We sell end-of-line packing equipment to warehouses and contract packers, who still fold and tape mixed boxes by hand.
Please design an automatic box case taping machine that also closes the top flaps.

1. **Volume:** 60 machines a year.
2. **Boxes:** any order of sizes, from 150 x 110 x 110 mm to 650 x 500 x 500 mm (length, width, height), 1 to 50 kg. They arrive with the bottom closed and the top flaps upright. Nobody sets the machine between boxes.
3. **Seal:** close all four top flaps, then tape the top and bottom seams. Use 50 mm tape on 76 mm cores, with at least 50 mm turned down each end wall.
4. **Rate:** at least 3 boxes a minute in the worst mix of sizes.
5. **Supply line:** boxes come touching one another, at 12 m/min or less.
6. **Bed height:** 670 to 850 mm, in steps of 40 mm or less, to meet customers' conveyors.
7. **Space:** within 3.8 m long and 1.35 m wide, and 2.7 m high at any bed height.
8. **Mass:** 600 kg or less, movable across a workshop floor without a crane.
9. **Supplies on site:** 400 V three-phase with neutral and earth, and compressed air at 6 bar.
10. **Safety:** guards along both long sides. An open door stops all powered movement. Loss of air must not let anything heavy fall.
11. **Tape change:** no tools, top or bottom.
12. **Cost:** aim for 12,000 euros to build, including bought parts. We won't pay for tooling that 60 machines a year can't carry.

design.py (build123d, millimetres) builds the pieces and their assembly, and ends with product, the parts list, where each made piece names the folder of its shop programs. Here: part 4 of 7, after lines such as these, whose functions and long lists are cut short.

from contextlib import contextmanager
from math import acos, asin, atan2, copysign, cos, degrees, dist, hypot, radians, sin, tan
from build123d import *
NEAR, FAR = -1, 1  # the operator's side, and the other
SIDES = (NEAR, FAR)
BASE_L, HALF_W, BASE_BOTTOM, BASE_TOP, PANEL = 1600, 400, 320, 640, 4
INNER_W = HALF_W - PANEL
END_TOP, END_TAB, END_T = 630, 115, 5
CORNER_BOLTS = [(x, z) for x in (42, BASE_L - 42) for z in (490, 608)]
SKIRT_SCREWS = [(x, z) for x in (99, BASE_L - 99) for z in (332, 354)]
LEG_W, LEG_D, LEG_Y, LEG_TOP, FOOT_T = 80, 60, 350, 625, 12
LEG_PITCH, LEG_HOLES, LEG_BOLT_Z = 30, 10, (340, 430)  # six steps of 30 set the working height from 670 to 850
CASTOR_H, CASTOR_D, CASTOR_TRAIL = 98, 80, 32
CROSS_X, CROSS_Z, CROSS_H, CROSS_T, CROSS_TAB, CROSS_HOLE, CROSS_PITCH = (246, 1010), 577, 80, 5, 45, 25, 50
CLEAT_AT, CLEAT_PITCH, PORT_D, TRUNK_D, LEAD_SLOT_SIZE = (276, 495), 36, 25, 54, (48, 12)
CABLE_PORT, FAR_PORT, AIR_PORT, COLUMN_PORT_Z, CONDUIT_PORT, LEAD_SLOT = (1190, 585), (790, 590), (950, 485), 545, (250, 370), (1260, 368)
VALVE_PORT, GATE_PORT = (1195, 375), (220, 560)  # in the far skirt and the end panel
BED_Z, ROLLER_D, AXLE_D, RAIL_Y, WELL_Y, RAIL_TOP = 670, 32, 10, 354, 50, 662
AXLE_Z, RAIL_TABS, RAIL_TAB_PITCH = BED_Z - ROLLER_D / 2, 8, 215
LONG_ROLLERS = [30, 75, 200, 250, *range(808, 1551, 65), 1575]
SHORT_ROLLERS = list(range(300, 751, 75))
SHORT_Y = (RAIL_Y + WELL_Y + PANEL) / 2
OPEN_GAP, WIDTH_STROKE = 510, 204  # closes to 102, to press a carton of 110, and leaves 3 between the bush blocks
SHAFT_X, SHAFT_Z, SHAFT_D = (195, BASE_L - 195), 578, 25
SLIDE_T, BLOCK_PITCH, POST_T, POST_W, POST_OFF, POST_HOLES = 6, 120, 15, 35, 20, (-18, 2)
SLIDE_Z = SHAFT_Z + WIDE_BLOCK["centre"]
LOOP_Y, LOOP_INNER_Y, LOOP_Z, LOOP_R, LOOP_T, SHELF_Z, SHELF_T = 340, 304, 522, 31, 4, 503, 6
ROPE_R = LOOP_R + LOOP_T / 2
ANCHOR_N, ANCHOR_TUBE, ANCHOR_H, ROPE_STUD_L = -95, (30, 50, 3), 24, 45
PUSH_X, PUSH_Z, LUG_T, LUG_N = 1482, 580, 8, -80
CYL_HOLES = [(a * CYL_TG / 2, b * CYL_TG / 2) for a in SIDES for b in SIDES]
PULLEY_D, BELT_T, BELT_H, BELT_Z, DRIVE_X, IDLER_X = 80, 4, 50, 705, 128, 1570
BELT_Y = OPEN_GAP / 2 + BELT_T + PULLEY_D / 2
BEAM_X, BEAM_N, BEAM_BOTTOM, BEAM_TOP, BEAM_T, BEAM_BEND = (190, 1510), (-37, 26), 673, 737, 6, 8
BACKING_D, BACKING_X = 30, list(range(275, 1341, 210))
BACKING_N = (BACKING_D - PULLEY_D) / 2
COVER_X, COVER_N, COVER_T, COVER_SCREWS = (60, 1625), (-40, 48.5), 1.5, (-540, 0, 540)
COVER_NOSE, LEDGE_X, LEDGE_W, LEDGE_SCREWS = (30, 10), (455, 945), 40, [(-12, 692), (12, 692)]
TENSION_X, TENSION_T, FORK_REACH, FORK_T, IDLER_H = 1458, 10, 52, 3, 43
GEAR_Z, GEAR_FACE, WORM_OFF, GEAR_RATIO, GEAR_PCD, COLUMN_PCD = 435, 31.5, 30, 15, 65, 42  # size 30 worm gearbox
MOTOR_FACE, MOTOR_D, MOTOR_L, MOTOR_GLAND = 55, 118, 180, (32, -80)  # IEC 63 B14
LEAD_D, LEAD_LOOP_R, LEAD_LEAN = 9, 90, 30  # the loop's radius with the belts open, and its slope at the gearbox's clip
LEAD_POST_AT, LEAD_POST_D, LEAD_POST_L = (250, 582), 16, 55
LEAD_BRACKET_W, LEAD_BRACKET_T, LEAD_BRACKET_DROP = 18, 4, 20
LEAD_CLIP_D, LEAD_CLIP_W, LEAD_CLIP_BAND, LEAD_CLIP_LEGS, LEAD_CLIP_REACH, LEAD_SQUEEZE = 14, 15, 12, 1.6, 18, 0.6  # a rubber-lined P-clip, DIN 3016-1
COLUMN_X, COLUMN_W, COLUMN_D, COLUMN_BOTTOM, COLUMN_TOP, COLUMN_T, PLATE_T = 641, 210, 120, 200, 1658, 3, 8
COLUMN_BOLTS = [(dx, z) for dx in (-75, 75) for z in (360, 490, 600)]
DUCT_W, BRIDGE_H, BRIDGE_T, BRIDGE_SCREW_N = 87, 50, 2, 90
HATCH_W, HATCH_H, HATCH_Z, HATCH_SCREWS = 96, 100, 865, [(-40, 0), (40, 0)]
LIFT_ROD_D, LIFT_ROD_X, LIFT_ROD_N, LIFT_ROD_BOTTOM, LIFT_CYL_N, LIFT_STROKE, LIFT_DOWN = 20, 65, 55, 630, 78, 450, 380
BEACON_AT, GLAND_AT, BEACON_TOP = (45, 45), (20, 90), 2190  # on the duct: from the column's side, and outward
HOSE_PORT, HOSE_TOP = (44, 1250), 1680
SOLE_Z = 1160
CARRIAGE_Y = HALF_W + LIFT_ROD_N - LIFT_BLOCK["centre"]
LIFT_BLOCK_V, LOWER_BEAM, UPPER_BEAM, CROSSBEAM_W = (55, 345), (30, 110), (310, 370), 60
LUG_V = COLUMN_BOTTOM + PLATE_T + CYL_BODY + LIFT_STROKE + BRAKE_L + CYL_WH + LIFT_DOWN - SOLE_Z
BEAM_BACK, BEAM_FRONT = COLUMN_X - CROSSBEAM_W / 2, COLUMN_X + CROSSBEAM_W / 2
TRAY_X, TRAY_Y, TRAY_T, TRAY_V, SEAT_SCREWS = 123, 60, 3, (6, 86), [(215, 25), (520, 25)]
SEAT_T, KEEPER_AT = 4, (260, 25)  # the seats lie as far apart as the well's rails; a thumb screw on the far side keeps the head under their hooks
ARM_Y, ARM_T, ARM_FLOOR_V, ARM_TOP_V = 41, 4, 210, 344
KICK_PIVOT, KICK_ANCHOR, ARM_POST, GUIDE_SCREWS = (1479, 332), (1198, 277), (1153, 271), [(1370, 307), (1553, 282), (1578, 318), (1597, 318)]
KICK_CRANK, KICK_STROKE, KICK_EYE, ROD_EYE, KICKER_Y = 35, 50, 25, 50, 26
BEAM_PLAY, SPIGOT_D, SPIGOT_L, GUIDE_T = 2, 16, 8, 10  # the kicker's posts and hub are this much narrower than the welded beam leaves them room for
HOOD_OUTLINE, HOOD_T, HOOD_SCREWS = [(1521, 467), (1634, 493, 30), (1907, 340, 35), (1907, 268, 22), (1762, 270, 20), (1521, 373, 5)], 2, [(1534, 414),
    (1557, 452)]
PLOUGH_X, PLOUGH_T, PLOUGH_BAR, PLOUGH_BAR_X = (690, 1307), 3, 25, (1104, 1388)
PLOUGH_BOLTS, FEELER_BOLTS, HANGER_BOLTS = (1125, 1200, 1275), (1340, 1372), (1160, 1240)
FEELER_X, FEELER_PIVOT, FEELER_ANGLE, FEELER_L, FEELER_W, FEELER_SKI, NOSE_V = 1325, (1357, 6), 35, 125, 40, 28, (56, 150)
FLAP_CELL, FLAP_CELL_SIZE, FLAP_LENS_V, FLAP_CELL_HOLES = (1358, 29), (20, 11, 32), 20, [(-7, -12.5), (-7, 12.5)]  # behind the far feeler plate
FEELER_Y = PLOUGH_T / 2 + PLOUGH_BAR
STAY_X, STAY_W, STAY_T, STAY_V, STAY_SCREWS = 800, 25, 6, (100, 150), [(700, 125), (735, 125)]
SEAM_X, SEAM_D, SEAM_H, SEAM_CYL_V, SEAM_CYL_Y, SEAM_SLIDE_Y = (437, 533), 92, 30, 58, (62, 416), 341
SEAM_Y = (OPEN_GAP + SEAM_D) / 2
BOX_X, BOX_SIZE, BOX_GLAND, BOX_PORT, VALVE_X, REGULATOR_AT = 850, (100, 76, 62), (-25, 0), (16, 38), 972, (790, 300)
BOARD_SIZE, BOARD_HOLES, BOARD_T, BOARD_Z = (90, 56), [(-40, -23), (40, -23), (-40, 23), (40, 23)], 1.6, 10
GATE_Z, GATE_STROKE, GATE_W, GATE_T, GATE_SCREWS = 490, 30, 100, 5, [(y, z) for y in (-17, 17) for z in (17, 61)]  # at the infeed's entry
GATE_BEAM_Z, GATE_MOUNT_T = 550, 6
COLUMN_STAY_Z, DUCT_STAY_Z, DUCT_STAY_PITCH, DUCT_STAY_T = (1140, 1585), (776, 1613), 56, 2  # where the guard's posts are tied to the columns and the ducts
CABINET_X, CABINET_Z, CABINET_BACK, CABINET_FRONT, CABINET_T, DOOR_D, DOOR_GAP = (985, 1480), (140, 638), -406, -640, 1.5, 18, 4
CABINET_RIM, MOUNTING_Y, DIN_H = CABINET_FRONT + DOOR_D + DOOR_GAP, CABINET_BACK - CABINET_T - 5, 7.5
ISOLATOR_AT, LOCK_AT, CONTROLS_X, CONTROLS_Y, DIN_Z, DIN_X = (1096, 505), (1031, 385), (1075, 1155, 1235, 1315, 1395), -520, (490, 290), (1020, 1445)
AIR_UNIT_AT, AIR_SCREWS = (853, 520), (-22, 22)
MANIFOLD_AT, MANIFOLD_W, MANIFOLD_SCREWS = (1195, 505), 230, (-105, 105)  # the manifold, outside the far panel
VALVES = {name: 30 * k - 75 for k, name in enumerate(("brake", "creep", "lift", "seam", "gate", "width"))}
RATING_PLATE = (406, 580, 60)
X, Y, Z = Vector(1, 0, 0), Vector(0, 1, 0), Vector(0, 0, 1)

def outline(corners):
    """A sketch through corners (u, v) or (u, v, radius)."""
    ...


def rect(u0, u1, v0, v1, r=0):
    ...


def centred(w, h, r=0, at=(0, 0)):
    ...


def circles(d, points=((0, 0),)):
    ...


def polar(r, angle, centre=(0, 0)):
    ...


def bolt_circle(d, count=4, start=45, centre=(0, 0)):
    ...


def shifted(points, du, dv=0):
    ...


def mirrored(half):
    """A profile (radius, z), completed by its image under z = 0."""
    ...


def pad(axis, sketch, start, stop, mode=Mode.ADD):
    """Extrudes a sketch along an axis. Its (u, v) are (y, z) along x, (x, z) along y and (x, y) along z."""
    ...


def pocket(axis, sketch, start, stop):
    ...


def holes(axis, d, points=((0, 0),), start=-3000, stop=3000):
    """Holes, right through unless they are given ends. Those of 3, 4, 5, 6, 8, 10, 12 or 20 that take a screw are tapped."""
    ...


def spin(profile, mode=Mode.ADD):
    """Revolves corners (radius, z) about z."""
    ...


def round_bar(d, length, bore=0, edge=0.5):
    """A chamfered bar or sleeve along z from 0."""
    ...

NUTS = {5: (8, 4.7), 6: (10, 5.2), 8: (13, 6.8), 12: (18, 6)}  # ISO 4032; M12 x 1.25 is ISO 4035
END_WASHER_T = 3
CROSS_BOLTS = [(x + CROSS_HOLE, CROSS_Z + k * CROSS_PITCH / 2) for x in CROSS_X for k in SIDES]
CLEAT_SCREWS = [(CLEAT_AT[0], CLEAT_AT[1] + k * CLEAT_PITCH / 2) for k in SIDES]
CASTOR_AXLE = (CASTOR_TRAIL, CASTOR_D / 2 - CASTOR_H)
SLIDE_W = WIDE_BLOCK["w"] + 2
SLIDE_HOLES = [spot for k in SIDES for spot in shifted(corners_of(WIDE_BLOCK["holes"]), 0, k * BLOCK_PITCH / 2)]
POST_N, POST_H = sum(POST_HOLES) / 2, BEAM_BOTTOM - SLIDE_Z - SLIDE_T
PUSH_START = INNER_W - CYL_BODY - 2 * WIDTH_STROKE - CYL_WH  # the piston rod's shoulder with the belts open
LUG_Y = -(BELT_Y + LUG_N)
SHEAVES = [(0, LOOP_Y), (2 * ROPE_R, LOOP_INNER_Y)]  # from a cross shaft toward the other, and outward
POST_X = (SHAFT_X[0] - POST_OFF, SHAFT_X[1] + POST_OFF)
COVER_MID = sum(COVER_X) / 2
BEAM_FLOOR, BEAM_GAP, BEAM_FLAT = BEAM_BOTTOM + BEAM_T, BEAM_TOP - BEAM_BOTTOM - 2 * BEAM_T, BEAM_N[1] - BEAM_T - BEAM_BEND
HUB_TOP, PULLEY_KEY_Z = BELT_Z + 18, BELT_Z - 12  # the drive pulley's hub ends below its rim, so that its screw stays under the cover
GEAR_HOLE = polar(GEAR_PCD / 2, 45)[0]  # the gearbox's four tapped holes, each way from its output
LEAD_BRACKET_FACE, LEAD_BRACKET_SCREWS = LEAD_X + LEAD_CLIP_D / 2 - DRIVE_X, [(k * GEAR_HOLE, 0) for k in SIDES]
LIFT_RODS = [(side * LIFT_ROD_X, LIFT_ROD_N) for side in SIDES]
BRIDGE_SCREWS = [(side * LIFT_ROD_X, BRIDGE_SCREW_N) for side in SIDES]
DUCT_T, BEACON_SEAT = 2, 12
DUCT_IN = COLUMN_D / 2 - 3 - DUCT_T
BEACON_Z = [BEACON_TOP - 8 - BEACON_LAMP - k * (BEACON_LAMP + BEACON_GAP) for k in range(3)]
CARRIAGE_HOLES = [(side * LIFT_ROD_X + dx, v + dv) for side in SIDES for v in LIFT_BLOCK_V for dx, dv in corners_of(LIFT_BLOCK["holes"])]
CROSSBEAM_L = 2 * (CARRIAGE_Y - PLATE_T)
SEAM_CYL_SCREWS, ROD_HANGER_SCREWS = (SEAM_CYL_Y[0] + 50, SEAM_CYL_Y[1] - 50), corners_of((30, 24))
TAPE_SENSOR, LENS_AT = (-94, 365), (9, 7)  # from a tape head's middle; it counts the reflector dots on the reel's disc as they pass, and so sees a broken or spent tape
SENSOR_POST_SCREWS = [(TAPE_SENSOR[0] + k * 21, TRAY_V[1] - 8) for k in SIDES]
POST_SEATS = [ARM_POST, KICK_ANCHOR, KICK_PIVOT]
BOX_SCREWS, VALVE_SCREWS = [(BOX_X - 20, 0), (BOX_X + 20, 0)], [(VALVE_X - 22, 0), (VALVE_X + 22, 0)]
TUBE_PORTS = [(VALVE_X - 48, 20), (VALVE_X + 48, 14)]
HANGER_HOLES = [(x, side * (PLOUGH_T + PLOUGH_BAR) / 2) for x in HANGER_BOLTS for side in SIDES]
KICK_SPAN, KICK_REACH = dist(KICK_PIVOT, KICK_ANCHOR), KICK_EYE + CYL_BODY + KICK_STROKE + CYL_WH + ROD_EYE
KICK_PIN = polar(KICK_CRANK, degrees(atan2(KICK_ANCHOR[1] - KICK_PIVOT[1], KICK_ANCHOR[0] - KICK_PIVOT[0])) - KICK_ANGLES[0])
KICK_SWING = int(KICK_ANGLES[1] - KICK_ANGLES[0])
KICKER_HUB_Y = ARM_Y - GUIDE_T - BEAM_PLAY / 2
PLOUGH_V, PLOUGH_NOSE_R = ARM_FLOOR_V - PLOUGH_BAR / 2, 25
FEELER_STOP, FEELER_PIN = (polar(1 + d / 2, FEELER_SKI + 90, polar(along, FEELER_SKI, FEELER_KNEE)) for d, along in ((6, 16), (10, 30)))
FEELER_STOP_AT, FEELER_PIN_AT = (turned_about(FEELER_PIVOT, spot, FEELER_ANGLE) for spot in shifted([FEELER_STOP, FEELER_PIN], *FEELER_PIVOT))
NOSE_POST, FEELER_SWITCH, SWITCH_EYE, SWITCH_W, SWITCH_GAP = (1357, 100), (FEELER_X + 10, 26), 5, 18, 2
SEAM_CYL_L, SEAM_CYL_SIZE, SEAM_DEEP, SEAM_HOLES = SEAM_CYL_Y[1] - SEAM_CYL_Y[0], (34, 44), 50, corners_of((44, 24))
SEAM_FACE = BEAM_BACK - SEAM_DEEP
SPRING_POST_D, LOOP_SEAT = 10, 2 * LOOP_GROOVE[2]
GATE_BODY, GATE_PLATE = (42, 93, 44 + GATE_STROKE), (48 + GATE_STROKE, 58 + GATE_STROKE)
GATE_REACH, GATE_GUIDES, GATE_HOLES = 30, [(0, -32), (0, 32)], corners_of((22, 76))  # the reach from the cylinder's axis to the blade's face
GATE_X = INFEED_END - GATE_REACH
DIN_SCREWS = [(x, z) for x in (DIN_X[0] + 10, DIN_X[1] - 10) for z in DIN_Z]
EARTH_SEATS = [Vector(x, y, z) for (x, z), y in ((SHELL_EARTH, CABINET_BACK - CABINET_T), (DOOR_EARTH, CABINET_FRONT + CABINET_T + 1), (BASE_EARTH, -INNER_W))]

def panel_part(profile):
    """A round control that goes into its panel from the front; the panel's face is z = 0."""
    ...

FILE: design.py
def make_isolator_knob():
    with BuildPart() as knob:
        spin([(0, -20), (4, -20), (4, 8.1), (30, 8.1), (30, 18, 3), (0, 18)])
        pad("x", outline([(-29, 17), (29, 17), (26, 32, 4), (-26, 32, 4)]), -6, 6)
    return knob.part


def make_isolator_block():
    with BuildPart() as block:
        pad("z", centred(50, 56, 3), -60, -CABINET_T)
        holes("z", 22, start=-22, stop=0)
    return block.part


def control(high, d=29):
    """A lamp, button or selector with its contact block, in one piece"""
    return panel_part([(0, high), (d / 2 - 3, high), (d / 2 - 3, high - 1.5), (d / 2, high - 1.5, 1), (d / 2, 0), (11, 0), (11, -14), (10, -14), (10, -48),
                       (0, -48)])


def make_power_lamp():
    return control(12)


def make_start_button():
    return control(9)


def make_stop_button():
    return control(16, 32)


def make_selector_switch():
    with BuildPart() as selector:
        add(control(9))
        pad("x", outline([(-11, 8), (11, 8), (8, 20, 2), (-8, 20, 2)]), -3, 3)
    return selector.part


def make_din_rail():
    with BuildPart() as rail:
        pad("x", outline(mirrored([(0, 13.5), (1 - DIN_H, 13.5), (1 - DIN_H, 17.5), (-DIN_H, 17.5), (-DIN_H, 12.5), (-1, 12.5)])), *DIN_X)
        holes("y", 4.5, [(x, 0) for x, _ in DIN_SCREWS[::2]])
    return rail.part


def rail_device(w, h, d, terminals):
    """A device that clips on the 35 mm rail, whose face is y = 0; terminals: how many screws stand in each of its two rows."""
    with BuildPart() as device:
        pad("x", outline([(0, -h / 2), (12 - d, -h / 2), (12 - d, 14 - h / 2), (-d, 14 - h / 2, 2), (-d, h / 2 - 14, 2), (12 - d, h / 2 - 14), (12 - d, h / 2),
                          (0, h / 2)]), 0, w)
        for end in SIDES:  # sprung hooks
            pocket("x", rect(-14, 0, end * 16, end * 20.5), 0, w)
            pad("x", outline([(-14, end * 17.5), (1, end * 17.5), (1, end * 16.9), (3, end * 17.9), (3, end * 18.9), (-14, end * 18.9)]), w / 2 - 8, w / 2 + 8)
        holes("y", 4.5, [((k + 0.5) * w / terminals, end * (h / 2 - 7)) for k in range(terminals) for end in SIDES], -d, 16 - d)
    return device.part


# Width, height, depth, and the screws in a row. Only the outer level of a terminal block has its screws drawn
DEVICE_SIZES = {"Power supply": (40, 110, 100, 4), "PLC": (125, 100, 80, 16), "Safety relay": (45, 100, 110, 8), "Motor breaker": (45, 90, 85, 3),
                "Contactor": (45, 80, 85, 4), "Belt relay": (45, 100, 105, 6), "Belt inverter": (60, 155, 130, 6), "Terminal row": (75, 70, 65, 12),
                "Signal terminal row": (104, 102, 58, 20)}


def make_power_supply():
    return rail_device(*DEVICE_SIZES["Power supply"])


def make_plc():
    return rail_device(*DEVICE_SIZES["PLC"])


def make_safety_relay():
    return rail_device(*DEVICE_SIZES["Safety relay"])


def make_motor_breaker():
    return rail_device(*DEVICE_SIZES["Motor breaker"])


def make_contactor():
    return rail_device(*DEVICE_SIZES["Contactor"])


def make_belt_relay():
    return rail_device(*DEVICE_SIZES["Belt relay"])


def make_belt_inverter():
    return rail_device(*DEVICE_SIZES["Belt inverter"])


def make_terminal_row():
    return rail_device(*DEVICE_SIZES["Terminal row"])


def make_signal_terminal_row():
    return rail_device(*DEVICE_SIZES["Signal terminal row"])


# What stands on each rail, and where it begins
RAIL_DEVICES = {"inverter": ("Belt inverter", 0, 1022), "infeed relay": ("Belt relay", 0, 1095), "supply": ("Power supply", 0, 1150), "plc": ("PLC", 0, 1215),
                "safety": ("Safety relay", 0, 1365),
                **{f"{name} breaker": ("Motor breaker", 1, 1022 + 47 * k) for k, name in enumerate(("near", "far", "infeed"))},
                **{f"{name} contactor": ("Contactor", 1, 1165 + 47 * k) for k, name in enumerate(("first", "second"))},
                "power": ("Terminal row", 1, 1262), "signal": ("Signal terminal row", 1, 1339)}


# The air unit is drawn from its place on the panel; y = 0 is the panel's face.
def make_air_unit():
    with BuildPart() as unit:
        pad("y", rect(-64, 84, -8, 12, 2), -40, 0)
        pad("z", rect(-21, 21, -48, -6, 5), -26, 26)  # filter regulator
        pad("z", circles(30, [(0, -27)]), 26, 58)
        pad("z", circles(26, [(0, -27)]), -80, -26)  # bowl
        pad("z", circles(11, [(0, -27)]), -104, -80)
        pad("z", rect(-62, -26, -45, -9, 8), -18, 16)  # shut-off valve
        pad("z", rect(32, 80, -50, -4, 4), -32, 28)  # dump valve
        holes("y", 6, [(x, 0) for x in AIR_SCREWS], -12, 0)
    return unit.part


def make_air_gauge():
    return panel_part([(0, 0), (7, 0), (7, 6), (20, 6), (20, 24), (17, 24), (17, 22), (0, 22)])


def make_air_knob():
    return round_bar(34, 32, 0, 3)


def make_dump_coil():
    with BuildPart() as coil:
        pad("z", centred(56, 30, 4), 0, 42)
    return coil.part


def make_air_inlet():
    """A G1/4 elbow with a plug for the supply hose."""
    with BuildPart() as inlet:
        pad("x", circles(14), -18, 0)
        pad("z", circles(13, [(-11, 0)]), -26, 0)
        pad("z", circles(10, [(-11, 0)]), -50, -26)
    return inlet.part


def make_valve_manifold():
    with BuildPart() as manifold:
        pad("y", centred(MANIFOLD_W, 60, 3), 0, 28)
        for x in VALVES.values():
            pad("y", centred(24, 90, 2, (x, 0)), 28, 62)
        pad("z", circles(20, [(VALVES[name], 14) for name in ("lift", "seam", "gate", "width")]), 30, 62)  # the regulators' knobs
        holes("y", 6.6, [(x, 0) for x in MANIFOLD_SCREWS])
    return manifold.part


# ---------------------------------------------------------------- the assembly line


def at(origin, z=Z, x=None):
    """The place whose own z, and x, point these ways."""
    return Plane(origin, x_dir=x or (X if abs(Vector(z).X) < 0.9 else Y), z_dir=z).location


def listed(vector):
    return [round(v, 4) + 0.0 for v in Vector(vector)]


class AssemblyLine:
    """Keeps, step by step, where each copy goes, which body carries it, what it is joined to, and the joints between the bodies."""

    def __init__(self):
        self.places, self.bodies, self.joins, self.joints, self.order = {}, {"frame": []}, [], [], []
        self.couples, self.loops, self.stops, self.springs, self.drives, self.cables = [], [], [], [], [], []
        self.steps, self.origin, self.body = self.order, Location(), "frame"

    def point(self, point):
        return listed((self.origin * Pos(Vector(point))).position)

    def way(self, way):
        return listed(Vector(self.point(way)) - Vector(self.point((0, 0, 0))))

    def copies(self, piece, part):
        return [place * part for place in self.places[piece]]

    def copy(self, piece, place, body=None):
        self.places.setdefault(piece, []).append(self.origin * place)
        name = f"{piece}-{len(self.places[piece])}"
        self.bodies.setdefault(body or self.body, []).append(name)
        return name

    def step(self, names, way=Z, far=60, path=None, **words):
        if path:
            words["path"] = [self.way(move) for move in path]
        elif self.steps and "in_place" not in words:
            words.update({"from": self.way(way), "travel": far})
        self.steps.append({"put": list(names), **words})
        return names

    def put(self, piece, places, way=Z, far=60, body=None, **words):
        """Puts in one copy, or a list of them. A join's word names what they are joined to: weld=copy or [copies]."""
        joins = {kind: words.pop(kind) for kind in ("weld", "press", "glue", "snap", "clamp") if kind in words}
        names = self.step([self.copy(piece, place, body) for place in (places if isinstance(places, list) else [places])], way, far, **words)
        for kind, others in joins.items():
            self.joins += [[name, other, kind] for name in names for other in (others if isinstance(others, list) else [others])]
        return names if isinstance(places, list) else names[0]

    def unit(self, parts, way=Z, far=60, **words):
        """Puts in the parts (piece, place, and perhaps body) of one bought unit together."""
        return self.step([self.copy(*part) for part in parts], way, far, **words)

    def screws(self, kind, size, seats, out, nuts=0, body=None, **nuts_way):
        """Screws whose heads bear at seats and look out; nuts: the thickness that they clamp against nuts."""
        names = self.put(f"{kind} M{size[0]}x{size[1]}", [at(seat, out) for seat in seats], out, size[1] + 4, body)
        if nuts:
            self.put(f"Nut M{size[0]}", [at(Vector(seat) - out * nuts, -out) for seat in seats], -out, size[1] - nuts + 2, body, **nuts_way)
        return names

    def joint(self, name, kind, point, axis, on=None, **words):
        self.joints.append({"name": name, "type": kind, "on": on or self.body, "moves": name, "at": self.point(point), "axis": self.way(axis), **words})
        return name

    def cable(self, d, finish, radius, *way):
        """A cable or tube along corners that are rounded by radius. A body's name stands before the corners that it carries."""
        body, corners = self.body, []
        for item in way:
            if isinstance(item, str):
                body = item
            else:
                corners.append((body, Vector(item)))
        runs = [b - a for (_, a), (_, b) in zip(corners, corners[1:])]
        needs = [0, *[tan(radians(a.get_angle(b)) / 2) for a, b in zip(runs, runs[1:])], 0]
        fits = [run.length / (needs[k] + needs[k + 1] + 1e-9) for k, run in enumerate(runs)]
        through = [(*corners[0], runs[0])]
        for k, (body, corner) in enumerate(corners[1:-1], 1):
            reach = needs[k] * min(radius, fits[k - 1], fits[k])
            through += [(body, corner - runs[k - 1].normalized() * reach, runs[k - 1]), (body, corner + runs[k].normalized() * reach, runs[k])]
        through.append((*corners[-1], runs[-1]))
        through = [spot for spot, after in zip(through, through[1:] + through[:1]) if (spot[1] - after[1]).length > 1]
        self.cables.append({"d": d, "finish": finish, "through": [[body, self.point(point), self.way(run.normalized())] for body, point, run in through]})

    @contextmanager
    def within(self, origin=Location(), body=None):
        """What follows is placed from this origin, on this body."""
        before = self.origin, self.body
        self.origin, self.body = self.origin * origin, body or self.body
        yield
        self.origin, self.body = before

    @contextmanager
    def bench(self, name, way=Z, far=60, **words):
        """What follows is built aside, and then put in as one."""
        outer, self.steps = self.steps, []
        yield
        self.order.append({"group": name, "steps": self.steps})
        self.steps = outer
        self.step(["@" + name], way, far, **words)


BUTTON, CAP, BOLT = "Button screw", "Cap screw", "Hexagon bolt"
HAND = {NEAR: "near", FAR: "far"}


def on_x(x, points):
    return [(x, p[0], p[1]) for p in points]


def on_y(y, points):
    return [(p[0], y, p[1]) for p in points]


def on_z(z, points):
    return [(p[0], p[1], z) for p in points]


def turned(side):
    """Turns a piece drawn for the far side round to the near side."""
    return Rot(0, 0, 90 - 90 * side)


# ---------------------------------------------------------------- order of assembly


def fit_earth(line, seat, out, wall=0):
    """An earth wire's tag, pointing down, under a nut; wall: the thickness of the sheet that its screw comes through."""
    with line.within(at(seat, out, -Z)):
        if wall:
            line.screws(BUTTON, (6, 12), [-Z * wall], -Z)
        line.put("Earth tag", Pos(0, 0, 0), far=15)
        line.put("Nut M6", Pos(0, 0, 0.8), far=15)


def sheave_at(x, side, k=0):
    """The k-th sheave beside the cross shaft at x."""
    return x + SHEAVES[k][0] * (1 if x == SHAFT_X[0] else -1), side * SHEAVES[k][1]


def fit_side(line, side):
    with line.bench(f"{HAND[side]} side", Y * side):
        panel = line.put(f"{HAND[side].title()} side panel", Pos(0, 0, 0))
        line.put("Roller rail", Pos(0, side * (RAIL_Y + PANEL / 2) - PANEL / 2, 0), -Y * side, weld=panel)  # MIG, stitched
        line.put("Sheave shelf", [at((x, 0, SHELF_Z + SHELF_T / 2), Z * way * side, X * way) for x, way in zip(SHAFT_X, (1, -1))], -Y * side, weld=panel)
        if side == NEAR:
            fit_earth(line, EARTH_SEATS[2], Y, PANEL)
        for n, spot in enumerate([sheave_at(x, side, k) for x in SHAFT_X for k in range(1 + (side == FAR))], 1):
            body = line.joint(f"{HAND[side]} sheave {n}", "hinge", (*spot, LOOP_Z), Z)
            line.unit([("Sheave stud", Pos(*spot, SHELF_Z + SHELF_T)), ("Sheave", Pos(*spot, LOOP_Z), body)])
            line.put("Nut M8", at((*spot, SHELF_Z), -Z), -Z, 12)


def fit_lead_clip(line, seat, out, way):
    """seat: the mouth of its tapped hole; way: from its lead toward that hole. Its screw gets threadlocker once the lead is in."""
    with line.within(at(seat, out, way)):
        line.put("Lead clip", Pos(-LEAD_CLIP_REACH, 0, 0), far=15)
        line.screws(CAP, (5, 12), [Z * LEAD_CLIP_LEGS], Z)


def fit_base(line):
    line.put("End panel", Pos(0, 0, 0))
    for side in SIDES:
        seat = Vector(0, side * LEAD_POST_AT[0], LEAD_POST_AT[1])
        line.put("Lead post", at(seat + X * (END_T + LEAD_POST_L / 2), X), X)
        line.screws(BUTTON, (5, 16), [seat], -X)  # with threadlocker
        fit_lead_clip(line, seat + X * (END_T + LEAD_POST_L), X, -Z)
    fit_side(line, NEAR)
    with line.bench("well frame", Y):
        member = line.put("Cross member", Pos(CROSS_X[0], 0, CROSS_Z))
        wells = [line.put("Well rail", Pos(0, side * (WELL_Y + PANEL / 2) - PANEL / 2, 0), weld=member) for side in SIDES]
        line.put("Cross member", Pos(CROSS_X[1], 0, CROSS_Z), -Z, weld=wells)
    fit_belt_spacing(line)
    fit_side(line, FAR)
    line.screws(CAP, (6, 16), on_y(HALF_W, shifted(CYL_HOLES, PUSH_X, PUSH_Z)), Y)
    line.put("End panel", Pos(BASE_L, 0, 0) * turned(NEAR), X, 130)
    for side in SIDES:
        out = Y * side
        line.screws(BUTTON, (8, 16), on_y(side * HALF_W, CORNER_BOLTS), out, nuts=PANEL + END_T)
        line.screws(BUTTON, (8, 16), on_y(side * HALF_W, CROSS_BOLTS), out, nuts=PANEL + CROSS_T, path=[-out * 10, X * 40, -Z * 320])
        line.screws(BUTTON, (8, 20), [(x, side * HALF_W, SHAFT_Z) for x in SHAFT_X], out)
        line.put(f"{HAND[side].title()} skirt", Pos(0, side * (HALF_W - PANEL / 2) - PANEL / 2, 0), out)
        line.screws(BUTTON, (5, 10), on_y(side * HALF_W, SKIRT_SCREWS), out)
        line.put("Slot grommet", Pos(LEAD_SLOT[0], side * LEAD_SLOT[1], BASE_TOP - PANEL), -Z, 12, press=f"{HAND[side].title()} side panel-1")
        line.put("Cable cleat", Pos(CLEAT_AT[0], side * INNER_W, CLEAT_AT[1]) * turned(side), X)
        line.screws(BUTTON, (5, 20), on_y(side * HALF_W, CLEAT_SCREWS), out)
    line.put("Cable bush", at((AIR_PORT[0], -HALF_W, AIR_PORT[1]), -Y), -Y, 20, press="Near side panel-1")
    line.put("Cable bush", at((FAR_PORT[0], HALF_W, FAR_PORT[1]), Y), Y, 20, press="Far side panel-1")
    line.put("Cable bush", [at((BASE_L, -CONDUIT_PORT[0], CONDUIT_PORT[1]), X), at((BASE_L, *GATE_PORT), X)], X, 20, press="End panel-2")
    line.put("Trunk bush", at((VALVE_PORT[0], HALF_W, VALVE_PORT[1]), Y), Y, 25, press="Far skirt-1")
    line.put("Rating plate", at((RATING_PLATE[0], -HALF_W, RATING_PLATE[1]), -Y), -Y, glue="Near side panel-1")
    for end, x in ((-1, 0), (1, BASE_L)):
        for side in SIDES:
            name, middle = f"{HAND[side]} {'entry' if x else 'exit'}", Vector(x - end * (END_T + LEG_W / 2), side * LEG_Y, CASTOR_H)
            with line.bench(f"{name} leg", -Z, 320), line.within(Pos(middle)):
                leg = line.put("Leg", Pos(0, 0, FOOT_T) * turned(-end))
                line.put("Leg foot", Pos(0, 0, 0), -Z, weld=leg)
                line.put("Leg nut bar", at((end * (LEG_W / 2 - 3), 0, -CASTOR_H), -X * end, -Y * end), Z, 310, weld=leg)
                line.put("Leg cap", Pos(0, 0, LEG_TOP - CASTOR_H), weld=leg)
                axle = Vector(CASTOR_AXLE[0], 0, CASTOR_AXLE[1])
                fork = line.joint(f"{name} castor", "hinge", (0, 0, 0), Z)
                wheel = line.joint(f"{name} wheel", "hinge", axle, Y, on=fork)
                line.unit([("Castor stem", Pos(0, 0, 0)), ("Castor fork", Pos(0, 0, 0), fork), ("Castor wheel", at(axle, Y), wheel)], -Z, 20)
            line.screws(BOLT, (10, 20), [(x, side * LEG_Y, z) for z in LEG_BOLT_Z], X * end)


def fit_belt_spacing(line):
    for side in SIDES:
        line.joint(f"{HAND[side]} width", "slide", (SHAFT_X[1], side * BELT_Y, SHAFT_Z), -Y * side, range=[0, WIDTH_STROKE])
    for x, post_x in zip(SHAFT_X, POST_X):
        with line.bench(f"cross shaft at {x}", path=[Y * 43, Z * 200]):
            line.put("Cross shaft", at((x, 0, SHAFT_Z), Y))
            for side in SIDES:
                out = -X * side
                with line.within(Pos(x, side * BELT_Y, 0), f"{HAND[side]} width"):
                    line.put("Width bush block", [Pos(0, k * side * BLOCK_PITCH / 2, SHAFT_Z) for k in SIDES], Y * side, 210)
                    anchor = out * ROPE_R + Y * side * ANCHOR_N + Z * LOOP_Z
                    with line.bench(f"{HAND[side]} slide at {x}", out, 120):
                        foot = line.put("Slide foot", Pos(0, 0, SLIDE_Z))
                        line.put("Slide post", Pos(post_x - x, side * POST_N, SLIDE_Z + SLIDE_T), weld=foot)
                        tab = line.put("Loop tab", at(out * (SLIDE_W / 2 + LUG_T), -out, Y * side), out, weld=foot)
                        line.put("Rope anchor", Pos(anchor - Z * ANCHOR_H / 2), -Z, weld=tab)
                        if (x, side) == (SHAFT_X[1], NEAR):
                            line.put("Push lug", at((PUSH_X - x, LUG_Y + BELT_Y, PUSH_Z), -Y), X, weld=tab)
                    line.screws(CAP, (8, 20), on_z(SLIDE_Z + SLIDE_T, SLIDE_HOLES), Z)
                    for end in SIDES:
                        with line.within(at(anchor + Y * end * ANCHOR_TUBE[1] / 2, Y * end)):
                            with line.bench(f"{HAND[side]} rope end {end} at {x}", Z, 20):
                                line.put("Rope stud", Pos(0, 0, 0))
                                line.put("Nut M6", Pos(0, 0, 0), -Z, 20)
                            line.put("Nut M6", at(-Z * ANCHOR_TUBE[2], -Z), -Z, 10)
    line.couples.append({"follows": "far width", "drive": "near width", "ratio": 1, "cable": True})
    place = at((PUSH_X, INNER_W, PUSH_Z), -Y, -X)
    with line.bench("width cylinder", Z, 150):
        cylinder = line.unit([("Width cylinder", place), ("Width piston rod", place * Pos(0, 0, WIDTH_STROKE), "near width")])
        line.put("Push rod", at((PUSH_X, PUSH_START, PUSH_Z), -Y), -Y, 30, "near width")  # against the rod's shoulder, with threadlocker
    line.screws(BOLT, (10, 25), [(PUSH_X, LUG_Y - LUG_T, PUSH_Z)], -Y, body="near width")
    line.drives.append({"joint": "near width", "by": cylinder, "rated": 440, "peak": 630, "speed": 200})


def fit_gate(line):
    with line.within(Pos(GATE_X, 0, GATE_Z) * turned(NEAR)):
        gate = line.joint("gate", "slide", (0, 0, GATE_BODY[2]), Z, range=[0, GATE_STROKE])
        line.drives.append({"joint": gate, "by": line.unit([("Gate cylinder", Pos(0, 0, 0)), ("Gate cylinder plate", Pos(0, 0, 0), gate)], -X),
                            "rated": 200, "peak": 290, "speed": 200})
        line.screws(CAP, (6, 16), on_x(GATE_BODY[0] / 2 + GATE_MOUNT_T, GATE_SCREWS), X)
        line.put("Gate blade", Pos(0, 0, GATE_PLATE[1]), body=gate)
        line.screws(BUTTON, (6, 12), on_z(GATE_PLATE[1] + GATE_T, GATE_HOLES), Z, body=gate)


def fit_rollers(line, kind, name, spots, way=Y):
    """Drops conveyor rollers between their rails."""
    rollers = []
    for k, spot in enumerate(spots, 1):
        body = line.joint(f"{name} {k}" if len(spots) > 1 else name, "hinge", spot, Y)
        rollers.append((body, line.unit([(f"{kind} axle", at(spot, way)), (kind, at(spot, way), body)], far=40)[1]))
    return rollers


def fit_bed(line):
    fit_rollers(line, "Long roller", "bed roller", [(x, 0, AXLE_Z) for x in LONG_ROLLERS])
    for side in SIDES:
        fit_rollers(line, "Short roller", f"{HAND[side]} short roller", [(x, side * SHORT_Y, AXLE_Z) for x in SHORT_ROLLERS], way=Y * side)
    both_sides(line, BOLT, (6, 12), RAIL_Y + PANEL, [(x, AXLE_Z) for x in LONG_ROLLERS + SHORT_ROLLERS])  # a spanner reaches them from above


def fit_gearmotor(line, name, place, motor, way, far):
    """The gearmotor whose output is the joint of this name; motor: how the motor is turned on its flange."""
    flange = place * Pos(MOTOR_FACE, -WORM_OFF, 0) * motor
    rotor = line.joint(f"{name} rotor", "hinge", flange.position, (flange * Pos(X)).position - flange.position)
    parts = line.unit([("Gearbox case", place), ("Worm wheel", place, name), ("Motor stator", flange), ("Motor rotor", flange, rotor), ("Motor cowl", flange)],
                      way, far)
    line.couples.append({"follows": rotor, "drive": name, "ratio": GEAR_RATIO, "between": [parts[3], parts[1]], "unit": True})
    line.drives.append({"joint": name, "by": parts[2:4], "rated": 9, "peak": 18, "speed": 540})


def fit_bearing(line, place, way, inner, outer):
    return line.unit([("Bearing inner ring", place, inner), ("Bearing outer ring", place, outer)], way, 60)


def fit_side_belt(line, side):
    hand, slide = HAND[side], f"{HAND[side]} width"
    with line.within(Pos(0, side * BELT_Y, 0), slide):
        drive = line.joint(f"{hand} belt", "hinge", (DRIVE_X, 0, BELT_Z), -Z * side)
        idler = line.joint(f"{hand} idler", "hinge", (IDLER_X, 0, BELT_Z), -Z * side)
        with line.bench(f"{hand} belt beam"):
            beam = line.put(f"{hand.title()} belt beam", Pos(0, 0, 0))
            line.put("Tension lug", at((TENSION_X, 0, BELT_Z), X), -Y * side, weld=beam)
            with line.bench(f"{hand} idler", X, 170), line.within(Pos(IDLER_X, 0, BELT_Z)):
                wheel = line.put("Idler pulley", Pos(0, 0, 0), body=idler)
                line.put("Bearing spacer", Pos(0, 0, 9 - IDLER_H / 2))
                for end in SIDES:
                    line.joins.append([fit_bearing(line, at(Z * end * IDLER_H / 2, -Z * end), Z * end, slide, idler)[1], wheel, "press"])
                    line.put("Shim ring", at(Z * end * IDLER_H / 2, Z * end), Z * end)
                with line.bench(f"{hand} idler fork", -X):
                    line.put("Idler fork", Pos(0, 0, 0))
                    line.screws(BOLT, (8, 80), [(FORK_T - FORK_REACH, 0, 0)], X, nuts=FORK_T)
                    line.put("Nut M8", at((TENSION_X + TENSION_T - IDLER_X, 0, 0), X), -X, 40)
            line.put("Nut M8", at((TENSION_X, 0, BELT_Z), -X), -X, 30)
            line.put("Idler axle", Pos(IDLER_X, 0, BEAM_FLOOR), far=70)
            for k, x in enumerate(BACKING_X, 1):
                roller = line.joint(f"{hand} backing roller {k}", "hinge", (x, side * BACKING_N, BELT_Z), Z)
                line.put("Backing roller", Pos(x, side * BACKING_N, BEAM_FLOOR + 0.2), -Y * side, 40, roller)
            line.put("Backing pin", [Pos(x, side * BACKING_N, BEAM_FLOOR) for x in BACKING_X], far=70, press=beam)
        line.screws(CAP, (8, 20), [(x, side * n, BEAM_FLOOR) for x in POST_X for n in POST_HOLES], Z)
        with line.within(Pos(DRIVE_X, 0, GEAR_Z)):
            with line.bench(f"{hand} belt drive", path=[-Z * 220, X * 80, -Z * 200]):
                fit_gearmotor(line, drive, Rot(90 - 90 * side, 0, 0), Rot(90 - 90 * side, 0, 0), Z, 60)
                with line.bench(f"{hand} drive shaft", Z, 70):
                    shaft = line.put("Drive shaft", Pos(0, 0, 0), body=drive)
                    line.put("Parallel key", at((4, 0, 5), X, Z), X, 10, drive)
                line.put("Shaft washer", at(-Z * GEAR_FACE, -Z), -Z, body=drive)
                line.screws(BUTTON, (6, 12), [-Z * (GEAR_FACE + END_WASHER_T)], -Z,
                            body=drive)  # the screws in all shaft ends get threadlocker; keys carry the torque
                column = line.put("Drive column", Pos(0, 0, GEAR_FACE), far=270)
                line.screws(CAP, (6, 16), on_z(GEAR_FACE + 8, bolt_circle(GEAR_PCD)), Z)
                rings = fit_bearing(line, Pos(0, 0, BEAM_BOTTOM - 9 - GEAR_Z), Z, drive, slide)
                line.joins.append([rings[0], shaft, "press"])
                with line.within(Pos(0, -side * GEAR_HOLE, -GEAR_FACE)):
                    line.put("Lead bracket", Pos(0, 0, 0), -Z)
                    line.put("Lead bracket screw, thread lock", [at(seat, -Z) for seat in on_z(-LEAD_BRACKET_T, LEAD_BRACKET_SCREWS)], -Z, 16)
                    fit_lead_clip(line, (LEAD_BRACKET_FACE, 0, -LEAD_BRACKET_DROP), -X, (0, *polar(1, 90 - side * LEAD_LEAN)))
        with line.within(Pos(DRIVE_X, 0, 0)):
            line.screws(BUTTON, (5, 16), on_z(BEAM_FLOOR, bolt_circle(COLUMN_PCD)), Z)
            line.put("Parallel key", at((4.5, 0, PULLEY_KEY_Z), X, Z), X, 10, drive)
            pulley = line.put("Drive pulley", Pos(0, 0, BELT_Z), body=drive)
            line.put("Shaft washer", Pos(0, 0, HUB_TOP), body=drive)
            line.screws(BUTTON, (6, 12), [Z * (HUB_TOP + END_WASHER_T)], Z, body=drive)
        belt = line.put("Side belt", Pos(DRIVE_X, 0, BELT_Z), in_place="wound")  # laid round its pulleys and closed with the pin of its hooks
        line.couples.append({"follows": idler, "drive": drive, "between": [wheel, pulley], "belt": belt})
        line.put("Belt cover", Pos(COVER_MID, 0, BEAM_TOP) * turned(side), far=70)
        line.screws(BUTTON, (5, 8), [(COVER_MID + dx, 0, BEAM_TOP + COVER_T) for dx in COVER_SCREWS], Z)
        for x in LEDGE_X:
            with line.within(Pos(x, 0, 0) * turned(side)):
                line.put("Belt ledge", Pos(0, 0, 0), Y, 20)
                line.screws(BUTTON, (3, 4), on_y(COVER_N[1] + COVER_T, LEDGE_SCREWS), Y)


def fit_in_panel(line, piece, nut, place, wall):
    """A part that goes into a hole from the front, and its nut behind the wall."""
    with line.within(place):
        part = line.put(piece, Pos(0, 0, 0))
        line.put(nut, at(-Z * wall, -Z), -Z, 50 if nut == "Panel nut" else 22 - wall)
    return part


def fit_column(line, side):
    hand, out = HAND[side], Y * side
    with line.within(Pos(COLUMN_X, side * HALF_W, 0)):
        with line.bench(f"{hand} column", out, 200):
            with line.within(turned(side)):
                column = line.put("Column", Pos(0, 0, 0))
                for piece, z in (("Column floor", COLUMN_BOTTOM), ("Rod seat", BASE_TOP), ("Column top", COLUMN_TOP - PLATE_T)):
                    line.put(piece, Pos(0, 0, z), -Y, 130, weld=column)
                line.put("Column mount", at((0, PLATE_T, 0), -Y), -Y, weld=column)
            with line.within(Pos(COLUMN_W / 2, side * COLUMN_D / 2, 0)):
                with line.bench(f"{hand} duct", X):
                    duct = line.put(f"{hand.title()} duct", Pos(0, 0, 0), weld=column)
                    line.put(f"{hand.title()} duct lid", Pos(0, 0, COLUMN_TOP + BRIDGE_T - (DUCT_T if side == FAR else BEACON_SEAT)), weld=duct)
                    line.put("Duct stay", [at((DUCT_W, -side * COLUMN_D / 2, z), Z * side) for z in DUCT_STAY_Z], X, weld=duct)
                    if side == FAR:
                        line.put("Gland boss", at((HOSE_PORT[0], -DUCT_IN, HOSE_PORT[1]), Y), Y, weld=duct)
            with line.within(turned(side)):
                foot = Pos(0, LIFT_CYL_N, COLUMN_BOTTOM + PLATE_T) * turned(NEAR)
                cylinder = line.unit([("Lift cylinder", foot), ("Lift piston rod", foot * Pos(0, 0, LIFT_DOWN), "lift")], path=[Z * 448, -Y * 150])
                line.screws(CAP, (6, 20), on_z(COLUMN_BOTTOM, shifted(CYL_HOLES, 0, LIFT_CYL_N)), -Z)
        line.screws(BOLT, (8, 12), on_y(-side * PANEL, COLUMN_BOLTS), -out)
        line.put("Cable bush", at((0, -side * PANEL, COLUMN_PORT_Z), -out), -out, 20, press=f"{hand.title()} side panel-1")
    return cylinder

def fit_lift(line):
    line.joint("lift", "slide", (COLUMN_X, 0, SOLE_Z), Z, range=[-LIFT_DOWN, LIFT_STROKE - LIFT_DOWN])
    cylinder = fit_column(line, NEAR)
    with line.within(Pos(0, 0, SOLE_Z), "lift"), line.bench("head frame", Y, 200):
        lower = line.put("Lower crossbeam", at((COLUMN_X, CROSSBEAM_L / 2, sum(LOWER_BEAM) / 2), -Y))
        plates = [line.put(piece, Pos(0, side * (ARM_Y + ARM_T / 2) - ARM_T / 2, 0), X, weld=lower) for piece, side in zip(("Beam plate", "Far beam plate"), SIDES)]
        upper = line.put("Upper crossbeam", at((COLUMN_X, CROSSBEAM_L / 2, sum(UPPER_BEAM) / 2), -Y), -X, weld=plates)
        line.put("Beam roof", Pos(0, 0, 0), weld=plates)
        line.put("Beam floor", Pos(0, 0, ARM_FLOOR_V), -Z, weld=plates)
        near = line.put("Near tray side", Pos(0, 0, 0), -X, weld=lower)
        far = line.put("Far tray side", Pos(0, 0, 0), Y, weld=[lower, near])
        for side, tray, spots in ((NEAR, near, SEAT_SCREWS), (FAR, far, SEAT_SCREWS + [KEEPER_AT])):
            line.put("Seat pad", [at(spot, -Y * side) for spot in on_y(side * (TRAY_Y - TRAY_T), spots)], -Y * side, 20, weld=tray)
        for side in SIDES:
            with line.within(Pos(COLUMN_X, 0, 0) * turned(side)):
                plate = line.put("Carriage plate", at((0, CARRIAGE_Y, 0), -Y), Y, weld=[lower, upper])
                line.put("Lift lug", Pos(0, CARRIAGE_Y, LUG_V), Y, weld=plate)
        for side in SIDES:
            with line.within(Pos(COLUMN_X, 0, 0) * turned(side)):
                line.put("Lift bush block", [at((dx, HALF_W + n, v), -Y) for dx, n in LIFT_RODS for v in LIFT_BLOCK_V], Y)
                line.screws(CAP, (6, 20), on_y(CARRIAGE_Y - PLATE_T, CARRIAGE_HOLES), -Y)
    fit_column(line, FAR)
    line.drives.append({"joint": "lift", "by": cylinder, "rated": 1050, "peak": 1500, "speed": 250,
                        "brake": True})  # both cylinders lift and brake, on the same valves; the near one is named for the pair
    for side in SIDES:
        with line.within(Pos(COLUMN_X, side * HALF_W, 0) * turned(side)):
            for k in (0, 1):  # the second locks the first
                line.put("Nut M12", Pos(0, LIFT_CYL_N, SOLE_Z + LUG_V + 10 + k * NUTS[12][1]), path=[Z * 310, -Y * 120], body="lift")
            line.put("Lift rod", [Pos(x, n, (COLUMN_TOP + LIFT_ROD_BOTTOM) / 2) for x, n in LIFT_RODS], far=1050)
            line.put("Hatch", at((0, COLUMN_D, HATCH_Z), Y), Y)
            line.screws(BUTTON, (3, 6), on_y(COLUMN_D + 2, shifted(HATCH_SCREWS, 0, HATCH_Z)), Y)
    line.put("Bridge", Pos(COLUMN_X, 0, COLUMN_TOP), far=80)
    for size, seats in (((8, 16), LIFT_RODS), ((8, 10), BRIDGE_SCREWS)):
        line.screws(BUTTON, size, [(COLUMN_X + dx, side * (HALF_W + n), COLUMN_TOP + BRIDGE_T) for side in SIDES for dx, n in seats], Z)
    with line.within(Pos(COLUMN_X + COLUMN_W / 2, 0, 0)):
        line.put("Cable gland", Pos(GLAND_AT[0], -HALF_W - GLAND_AT[1], COLUMN_TOP + BRIDGE_T))
        line.put("Cable gland", at((HOSE_PORT[0], HALF_W + COLUMN_D / 2 - DUCT_IN - DUCT_T, HOSE_PORT[1]), -Y), -Y)
        with line.within(Pos(BEACON_AT[0], -HALF_W - BEACON_AT[1], 0)):
            line.unit([("Beacon pole", Pos(0, 0, COLUMN_TOP + BRIDGE_T)), *[(f"{colour} lamp", Pos(0, 0, z)) for colour,
                z in zip(("Red", "Amber", "Green"), BEACON_Z)]])


def both_sides(line, kind, size, y, seats, body=None, nuts=0):
    """Screws from both sides of the middle plane."""
    return [line.screws(kind, size, on_y(side * y, seats), Y * side, nuts, body) for side in SIDES]


def plate_at(y, t, side, spot=(0, 0)):
    """The place of a flat piece that stands upright with its inner face y from the middle plane."""
    return at((spot[0], side * (y + t / 2) + t / 2, spot[1]), -Y)


def across(spot, y=0):
    """The place of a round piece that lies across the machine."""
    return at((spot[0], y, spot[1]), Y)


def fit_spring(line, piece, fixed, moving, body, way):
    """An extension spring, hooked into the grooves of two posts."""
    a, b = (Vector(spot[0], 0, spot[1]) for spot in (fixed, moving))
    a, b = a + (b - a).normalized() * SPRING_POST_D / 2, b - (b - a).normalized() * SPRING_POST_D / 2
    line.springs.append({"copy": line.put(piece, at(a, b - a, Y), way, 150), "from": [line.body, line.point(a)], "to": [body, line.point(b)]})


def fit_kicker(line):
    pin = (KICK_PIVOT[0] + KICK_PIN[0], KICK_PIVOT[1] + KICK_PIN[1])
    anchor, way = Vector(KICK_ANCHOR[0], 0, KICK_ANCHOR[1]), Vector(pin[0] - KICK_ANCHOR[0], 0, pin[1] - KICK_ANCHOR[1]).normalized()
    kick = line.joint("kicker", "hinge", (KICK_PIVOT[0], 0, KICK_PIVOT[1]), Y, range=[0, KICK_SWING])
    barrel = line.joint("kicker cylinder", "hinge", anchor, Y, range=[-3, 1])
    rod = line.joint("kicker rod", "slide", anchor, way, on=barrel, range=[0, KICK_STROKE])
    line.loops.append({"between": [rod, kick], "at": line.point((pin[0], 0, pin[1])), "axis": listed(Y)})
    middle, way_in = -BEAM_PLAY / 2, [Y * BEAM_PLAY / 2, X * 480]
    line.put("Beam post", across(ARM_POST, middle), path=way_in)
    with line.bench("kicker", path=way_in):
        with line.within(body=kick):
            hub = line.put("Kicker hub", across(KICK_PIVOT, -KICKER_HUB_Y))
            cheeks = [line.put("Kicker cheek", plate_at(KICKER_Y, 3, side, KICK_PIVOT), Y * side, weld=hub) for side in SIDES]  # TIG
            line.put("Kicker paddle", Pos(KICK_PIVOT[0], 0, KICK_PIVOT[1]), -Z, weld=cheeks)
            for side in SIDES:
                line.put("Kicker bush", at((KICK_PIVOT[0], side * KICKER_HUB_Y, KICK_PIVOT[1]), -Y * side), Y * side, press=hub)
        with line.bench("kicker cylinder", -way, 80):
            place = at(anchor + way * KICK_EYE, way, Y)
            cylinder = line.unit([("Kicker cylinder", place, barrel), ("Kicker piston rod", place, rod)])
            line.put("Rod eye", at(anchor + way * (KICK_REACH - ROD_EYE), way, Y), way, body=rod)  # against the rod's shoulder, with threadlocker
            line.put("Crank pin", across(pin), Y, body=kick)
            line.put("Anchor post", across(KICK_ANCHOR, middle), Y, 100)
            for side in SIDES:
                line.put("Crank sleeve", at((pin[0], side * 8.2, pin[1]), Y * side), Y * side, body=kick)
                line.put("Anchor sleeve", at((KICK_ANCHOR[0], side * 14.2, KICK_ANCHOR[1]), Y * side), Y * side)
        both_sides(line, BUTTON, (6, 12), KICKER_Y + 3, [pin], kick)
        line.put("Beam post", across(KICK_PIVOT, middle), Y, 100)
    line.drives.append({"joint": kick, "by": cylinder, "rated": 12, "peak": 18, "speed": 300})
    line.screws(BUTTON, (8, 16), on_y(-ARM_Y - ARM_T, POST_SEATS), -Y)  # the posts' and the crank pin's screws get threadlocker
    line.put("Post spigot", [across(spot, ARM_Y - BEAM_PLAY) for spot in POST_SEATS], Y, 15)
    line.screws(BUTTON, (8, 20), on_y(ARM_Y - BEAM_PLAY + SPIGOT_L, POST_SEATS), Y)
    line.put("Arm guide", [plate_at(ARM_Y - GUIDE_T, GUIDE_T, side) for side in SIDES], X, 260)
    both_sides(line, BUTTON, (4, 12), ARM_Y + ARM_T, GUIDE_SCREWS)
    with line.bench("hood", Vector(1, 0, 1).normalized(), 200):
        roof = line.put("Hood roof", Pos(0, 0, 0))
        for side in SIDES:
            line.put("Hood cheek", plate_at(ARM_Y + ARM_T, HOOD_T, side), Y * side, weld=roof)
    for side in SIDES:
        line.screws(BUTTON, (6, 12), on_y(side * (ARM_Y + ARM_T + HOOD_T), HOOD_SCREWS), Y * side, ARM_T + HOOD_T,
                    path=[-Y * side * 28, Vector(45, 0, -30), -Z * 250])


def fit_plough(line):
    with line.bench("folding rods", -Z):
        hanger = line.put("Rod hanger", Pos(COLUMN_X, 0, 0))
        for side in SIDES:
            rod = line.put(f"{HAND[side].title()} folding rod", Pos(0, 0, 0), -Z, weld=hanger)  # TIG
            line.put(f"{HAND[side].title()} rod stay", Pos(0, 0, 0), weld=rod)
    line.screws(CAP, (4, 8), on_z(LOWER_BEAM[0] - 3, shifted(ROD_HANGER_SCREWS, COLUMN_X)), -Z)
    both_sides(line, BUTTON, (6, 12), ARM_Y + ARM_T + STAY_T, STAY_SCREWS)
    pivot = Vector(FEELER_PIVOT[0], 0, FEELER_PIVOT[1])
    feeler = line.joint("feeler", "hinge", pivot, Y, range=[0, FEELER_ANGLE + 1.3], holds_by="load")
    with line.bench("plough", -Z, 220):
        line.put("Plough sole", Pos(0, 0, 0), Vector(1, 0, -1).normalized(), weld=line.put("Plough", at((0, PLOUGH_T / 2, 0), -Y)))  # TIG
        for side in SIDES:
            line.put("Plough bar", Pos(0, side * (PLOUGH_T + PLOUGH_BAR) / 2, PLOUGH_V), Y * side)
        line.screws(BUTTON, (6, 60), [(x, -FEELER_Y, PLOUGH_V) for x in PLOUGH_BOLTS], -Y, nuts=2 * FEELER_Y)
        near = line.put("Feeler plate", plate_at(FEELER_Y, 3, NEAR), -Y)
        line.put("Feeler switch", Pos(FEELER_SWITCH[0], -FEELER_Y, FEELER_SWITCH[1]), Y)
        line.screws(BUTTON, (5, 12), on_y(-FEELER_Y - 3, [FEELER_SWITCH]), -Y)
        line.put("Feeler post", [across(FEELER_PIVOT), across(NOSE_POST)], Y)
        with line.bench("feeler", Y, 80), line.within(Pos(pivot) * Rot(0, -FEELER_ANGLE, 0), feeler):
            blade = line.put("Feeler blade", Pos(0, 0, 0), -Z, weld=line.put("Feeler hub", across((0, 0), 0.3 - FEELER_Y)))
            line.put("Feeler pin", across(FEELER_PIN), weld=blade)
            line.put("Feeler vane", plate_at(FEELER_Y - SWITCH_W - SWITCH_GAP - 3, 3, NEAR), -Y, weld=blade)
        fit_spring(line, "Feeler spring", NOSE_POST, FEELER_PIN_AT, feeler, Y)
        line.put("Feeler plate", plate_at(FEELER_Y, 3, FAR), Y)
        line.screws(BUTTON, (6, 70), [(x, -FEELER_Y - 3, PLOUGH_V) for x in FEELER_BOLTS], -Y, nuts=2 * FEELER_Y + 6)
        both_sides(line, BUTTON, (5, 12), FEELER_Y + 3, [FEELER_PIVOT])
        pin = line.put("Feeler stop pin", across(FEELER_STOP_AT, -FEELER_Y - 3), Y, 70, press=near)
        line.put("Flap nose", Pos(0, 0, 0), X, 90)
        both_sides(line, BUTTON, (5, 16), FEELER_Y + 5, [NOSE_POST])
        line.put("Flap photocell", Pos(FLAP_CELL[0], FEELER_Y + 3, FLAP_CELL[1]), Y)
        line.screws(CAP, (3, 16), on_y(FEELER_Y + 3 + FLAP_CELL_SIZE[1], shifted(FLAP_CELL_HOLES, *FLAP_CELL)), Y)
    line.stops += [{"joint": feeler, "at": 0, "between": [blade, pin]}, {"joint": feeler, "at": FEELER_ANGLE + 1.3, "between": [blade, "Plough sole-1"]}]
    line.screws(CAP, (6, 35), on_z(ARM_FLOOR_V - PLOUGH_BAR, HANGER_HOLES), -Z)


def fit_seam_rollers(line, side):
    hand = HAND[side]
    slide = line.joint(f"{hand} seam", "slide", (SEAM_FACE, side * SEAM_SLIDE_Y, SEAM_CYL_V), -Y * side, range=[0, WIDTH_STROKE])
    parts = line.unit([("Seam cylinder", Pos(BEAM_BACK, side * sum(SEAM_CYL_Y) / 2, SEAM_CYL_V)),
                       ("Seam carriage", Pos(BEAM_BACK, side * SEAM_SLIDE_Y, SEAM_CYL_V), slide)], path=[Z * 100, -Y * side * 20, -X * 150])
    line.screws(CAP, (5, 70), [(BEAM_FRONT, side * y, SEAM_CYL_V) for y in SEAM_CYL_SCREWS], X)
    line.drives.append({"joint": slide, "by": parts, "rated": 105, "peak": 150, "speed": 200})
    with line.within(body=slide):
        with line.bench(f"{hand} seam rollers", -X):
            line.put(f"{hand.title()} seam bracket", Pos(0, 0, 0))
            for k, x in enumerate(SEAM_X, 1):
                roller = line.joint(f"{hand} seam roller {k}", "hinge", (x, side * SEAM_Y, 0), Z)
                line.put("Seam roller", Pos(x, side * SEAM_Y, -0.3), -Z, body=roller)
            line.put("Seam pin", [at((x, side * SEAM_Y, 0), -Z) for x in SEAM_X], -Z)
            line.screws(BUTTON, (6, 16), [(x, side * SEAM_Y, 4) for x in SEAM_X], Z)
        line.screws(CAP, (5, 12), on_x(SEAM_FACE - 4, shifted(SEAM_HOLES, side * SEAM_SLIDE_Y, SEAM_CYL_V)), -X)


def fit_head_controls(line):
    with line.within(Pos(BOX_X, 0, ARM_TOP_V - 1)):
        box = line.put("Junction box", Pos(0, 0, 0))
        line.screws(BUTTON, (4, 8), on_z(2.5, shifted(BOX_SCREWS, -BOX_X)), Z)
        line.put("Head board", Pos(0, 0, BOARD_Z), far=70)
        line.screws(CAP, (3, 8), on_z(BOARD_Z + BOARD_T, BOARD_HOLES), Z)
        line.put("Cable bush", at((BOX_SIZE[0] / 2, *BOX_PORT), X), X, 20, press=box)
        with line.bench("junction box lid"):
            line.put("Junction box lid", Pos(0, 0, 0))
            fit_in_panel(line, "Cable gland", "Gland nut", Pos(*BOX_GLAND, BOX_SIZE[2]), 7)
    line.put("Cable bush", [Pos(*port, ARM_TOP_V - 1) for port in TUBE_PORTS], far=20, press="Beam roof-1")
    with line.within(Pos(VALVE_X, 0, ARM_TOP_V - 1)):
        line.unit([("Kicker valve", Pos(0, 0, 0)), *[("Valve silencer", at((dx, -12, 12), -Y)) for dx in (-18, 18)]])
        line.screws(CAP, (4, 25), on_z(20, shifted(VALVE_SCREWS, -VALVE_X)), Z)
    line.put("Head regulator", Pos(REGULATOR_AT[0], -ARM_Y - ARM_T, REGULATOR_AT[1]), -Y)
    line.screws(CAP, (6, 16), on_y(-ARM_Y - ARM_T - 3, [REGULATOR_AT]), -Y, nuts=ARM_T + 3)


def fit_folder(line):
    with line.within(Pos(0, 0, SOLE_Z), "lift"):
        fit_kicker(line)
        fit_plough(line)
        for side in SIDES:
            line.put(f"{HAND[side].title()} tape seat", Pos(0, 0, 0), -Z, 90)
        both_sides(line, BUTTON, (5, 10), TRAY_Y, SEAT_SCREWS)
        for side in SIDES:
            fit_seam_rollers(line, side)
        fit_head_controls(line)


def fit_tape_sensor(line, head, place, y):
    """On the tray's side or the well rail, whose outer face lies y from the middle of the tape head at that place."""
    with line.within(place):
        with line.bench(f"{head} tape sensor", Y):
            line.put("Tape sensor post", plate_at(y, 3, FAR))
            line.put("Wall photocell", Pos(TAPE_SENSOR[0], y + 20, TAPE_SENSOR[1]), Y)
            line.screws(BUTTON, (5, 25), on_y(y + 20, [TAPE_SENSOR]), Y, nuts=20)
        line.screws(BUTTON, (5, 12), on_y(y + 3, SENSOR_POST_SCREWS), Y, nuts=3 + (TRAY_T if head == "upper" else PANEL))


def fit_bushes(line, piece, roller, spot, y):
    """One in each end of a roller, whose faces lie y from the middle."""
    for side in SIDES:
        line.put(piece, at((spot[0], side * y, spot[1]), -Y * side), Y * side, 15, press=roller)
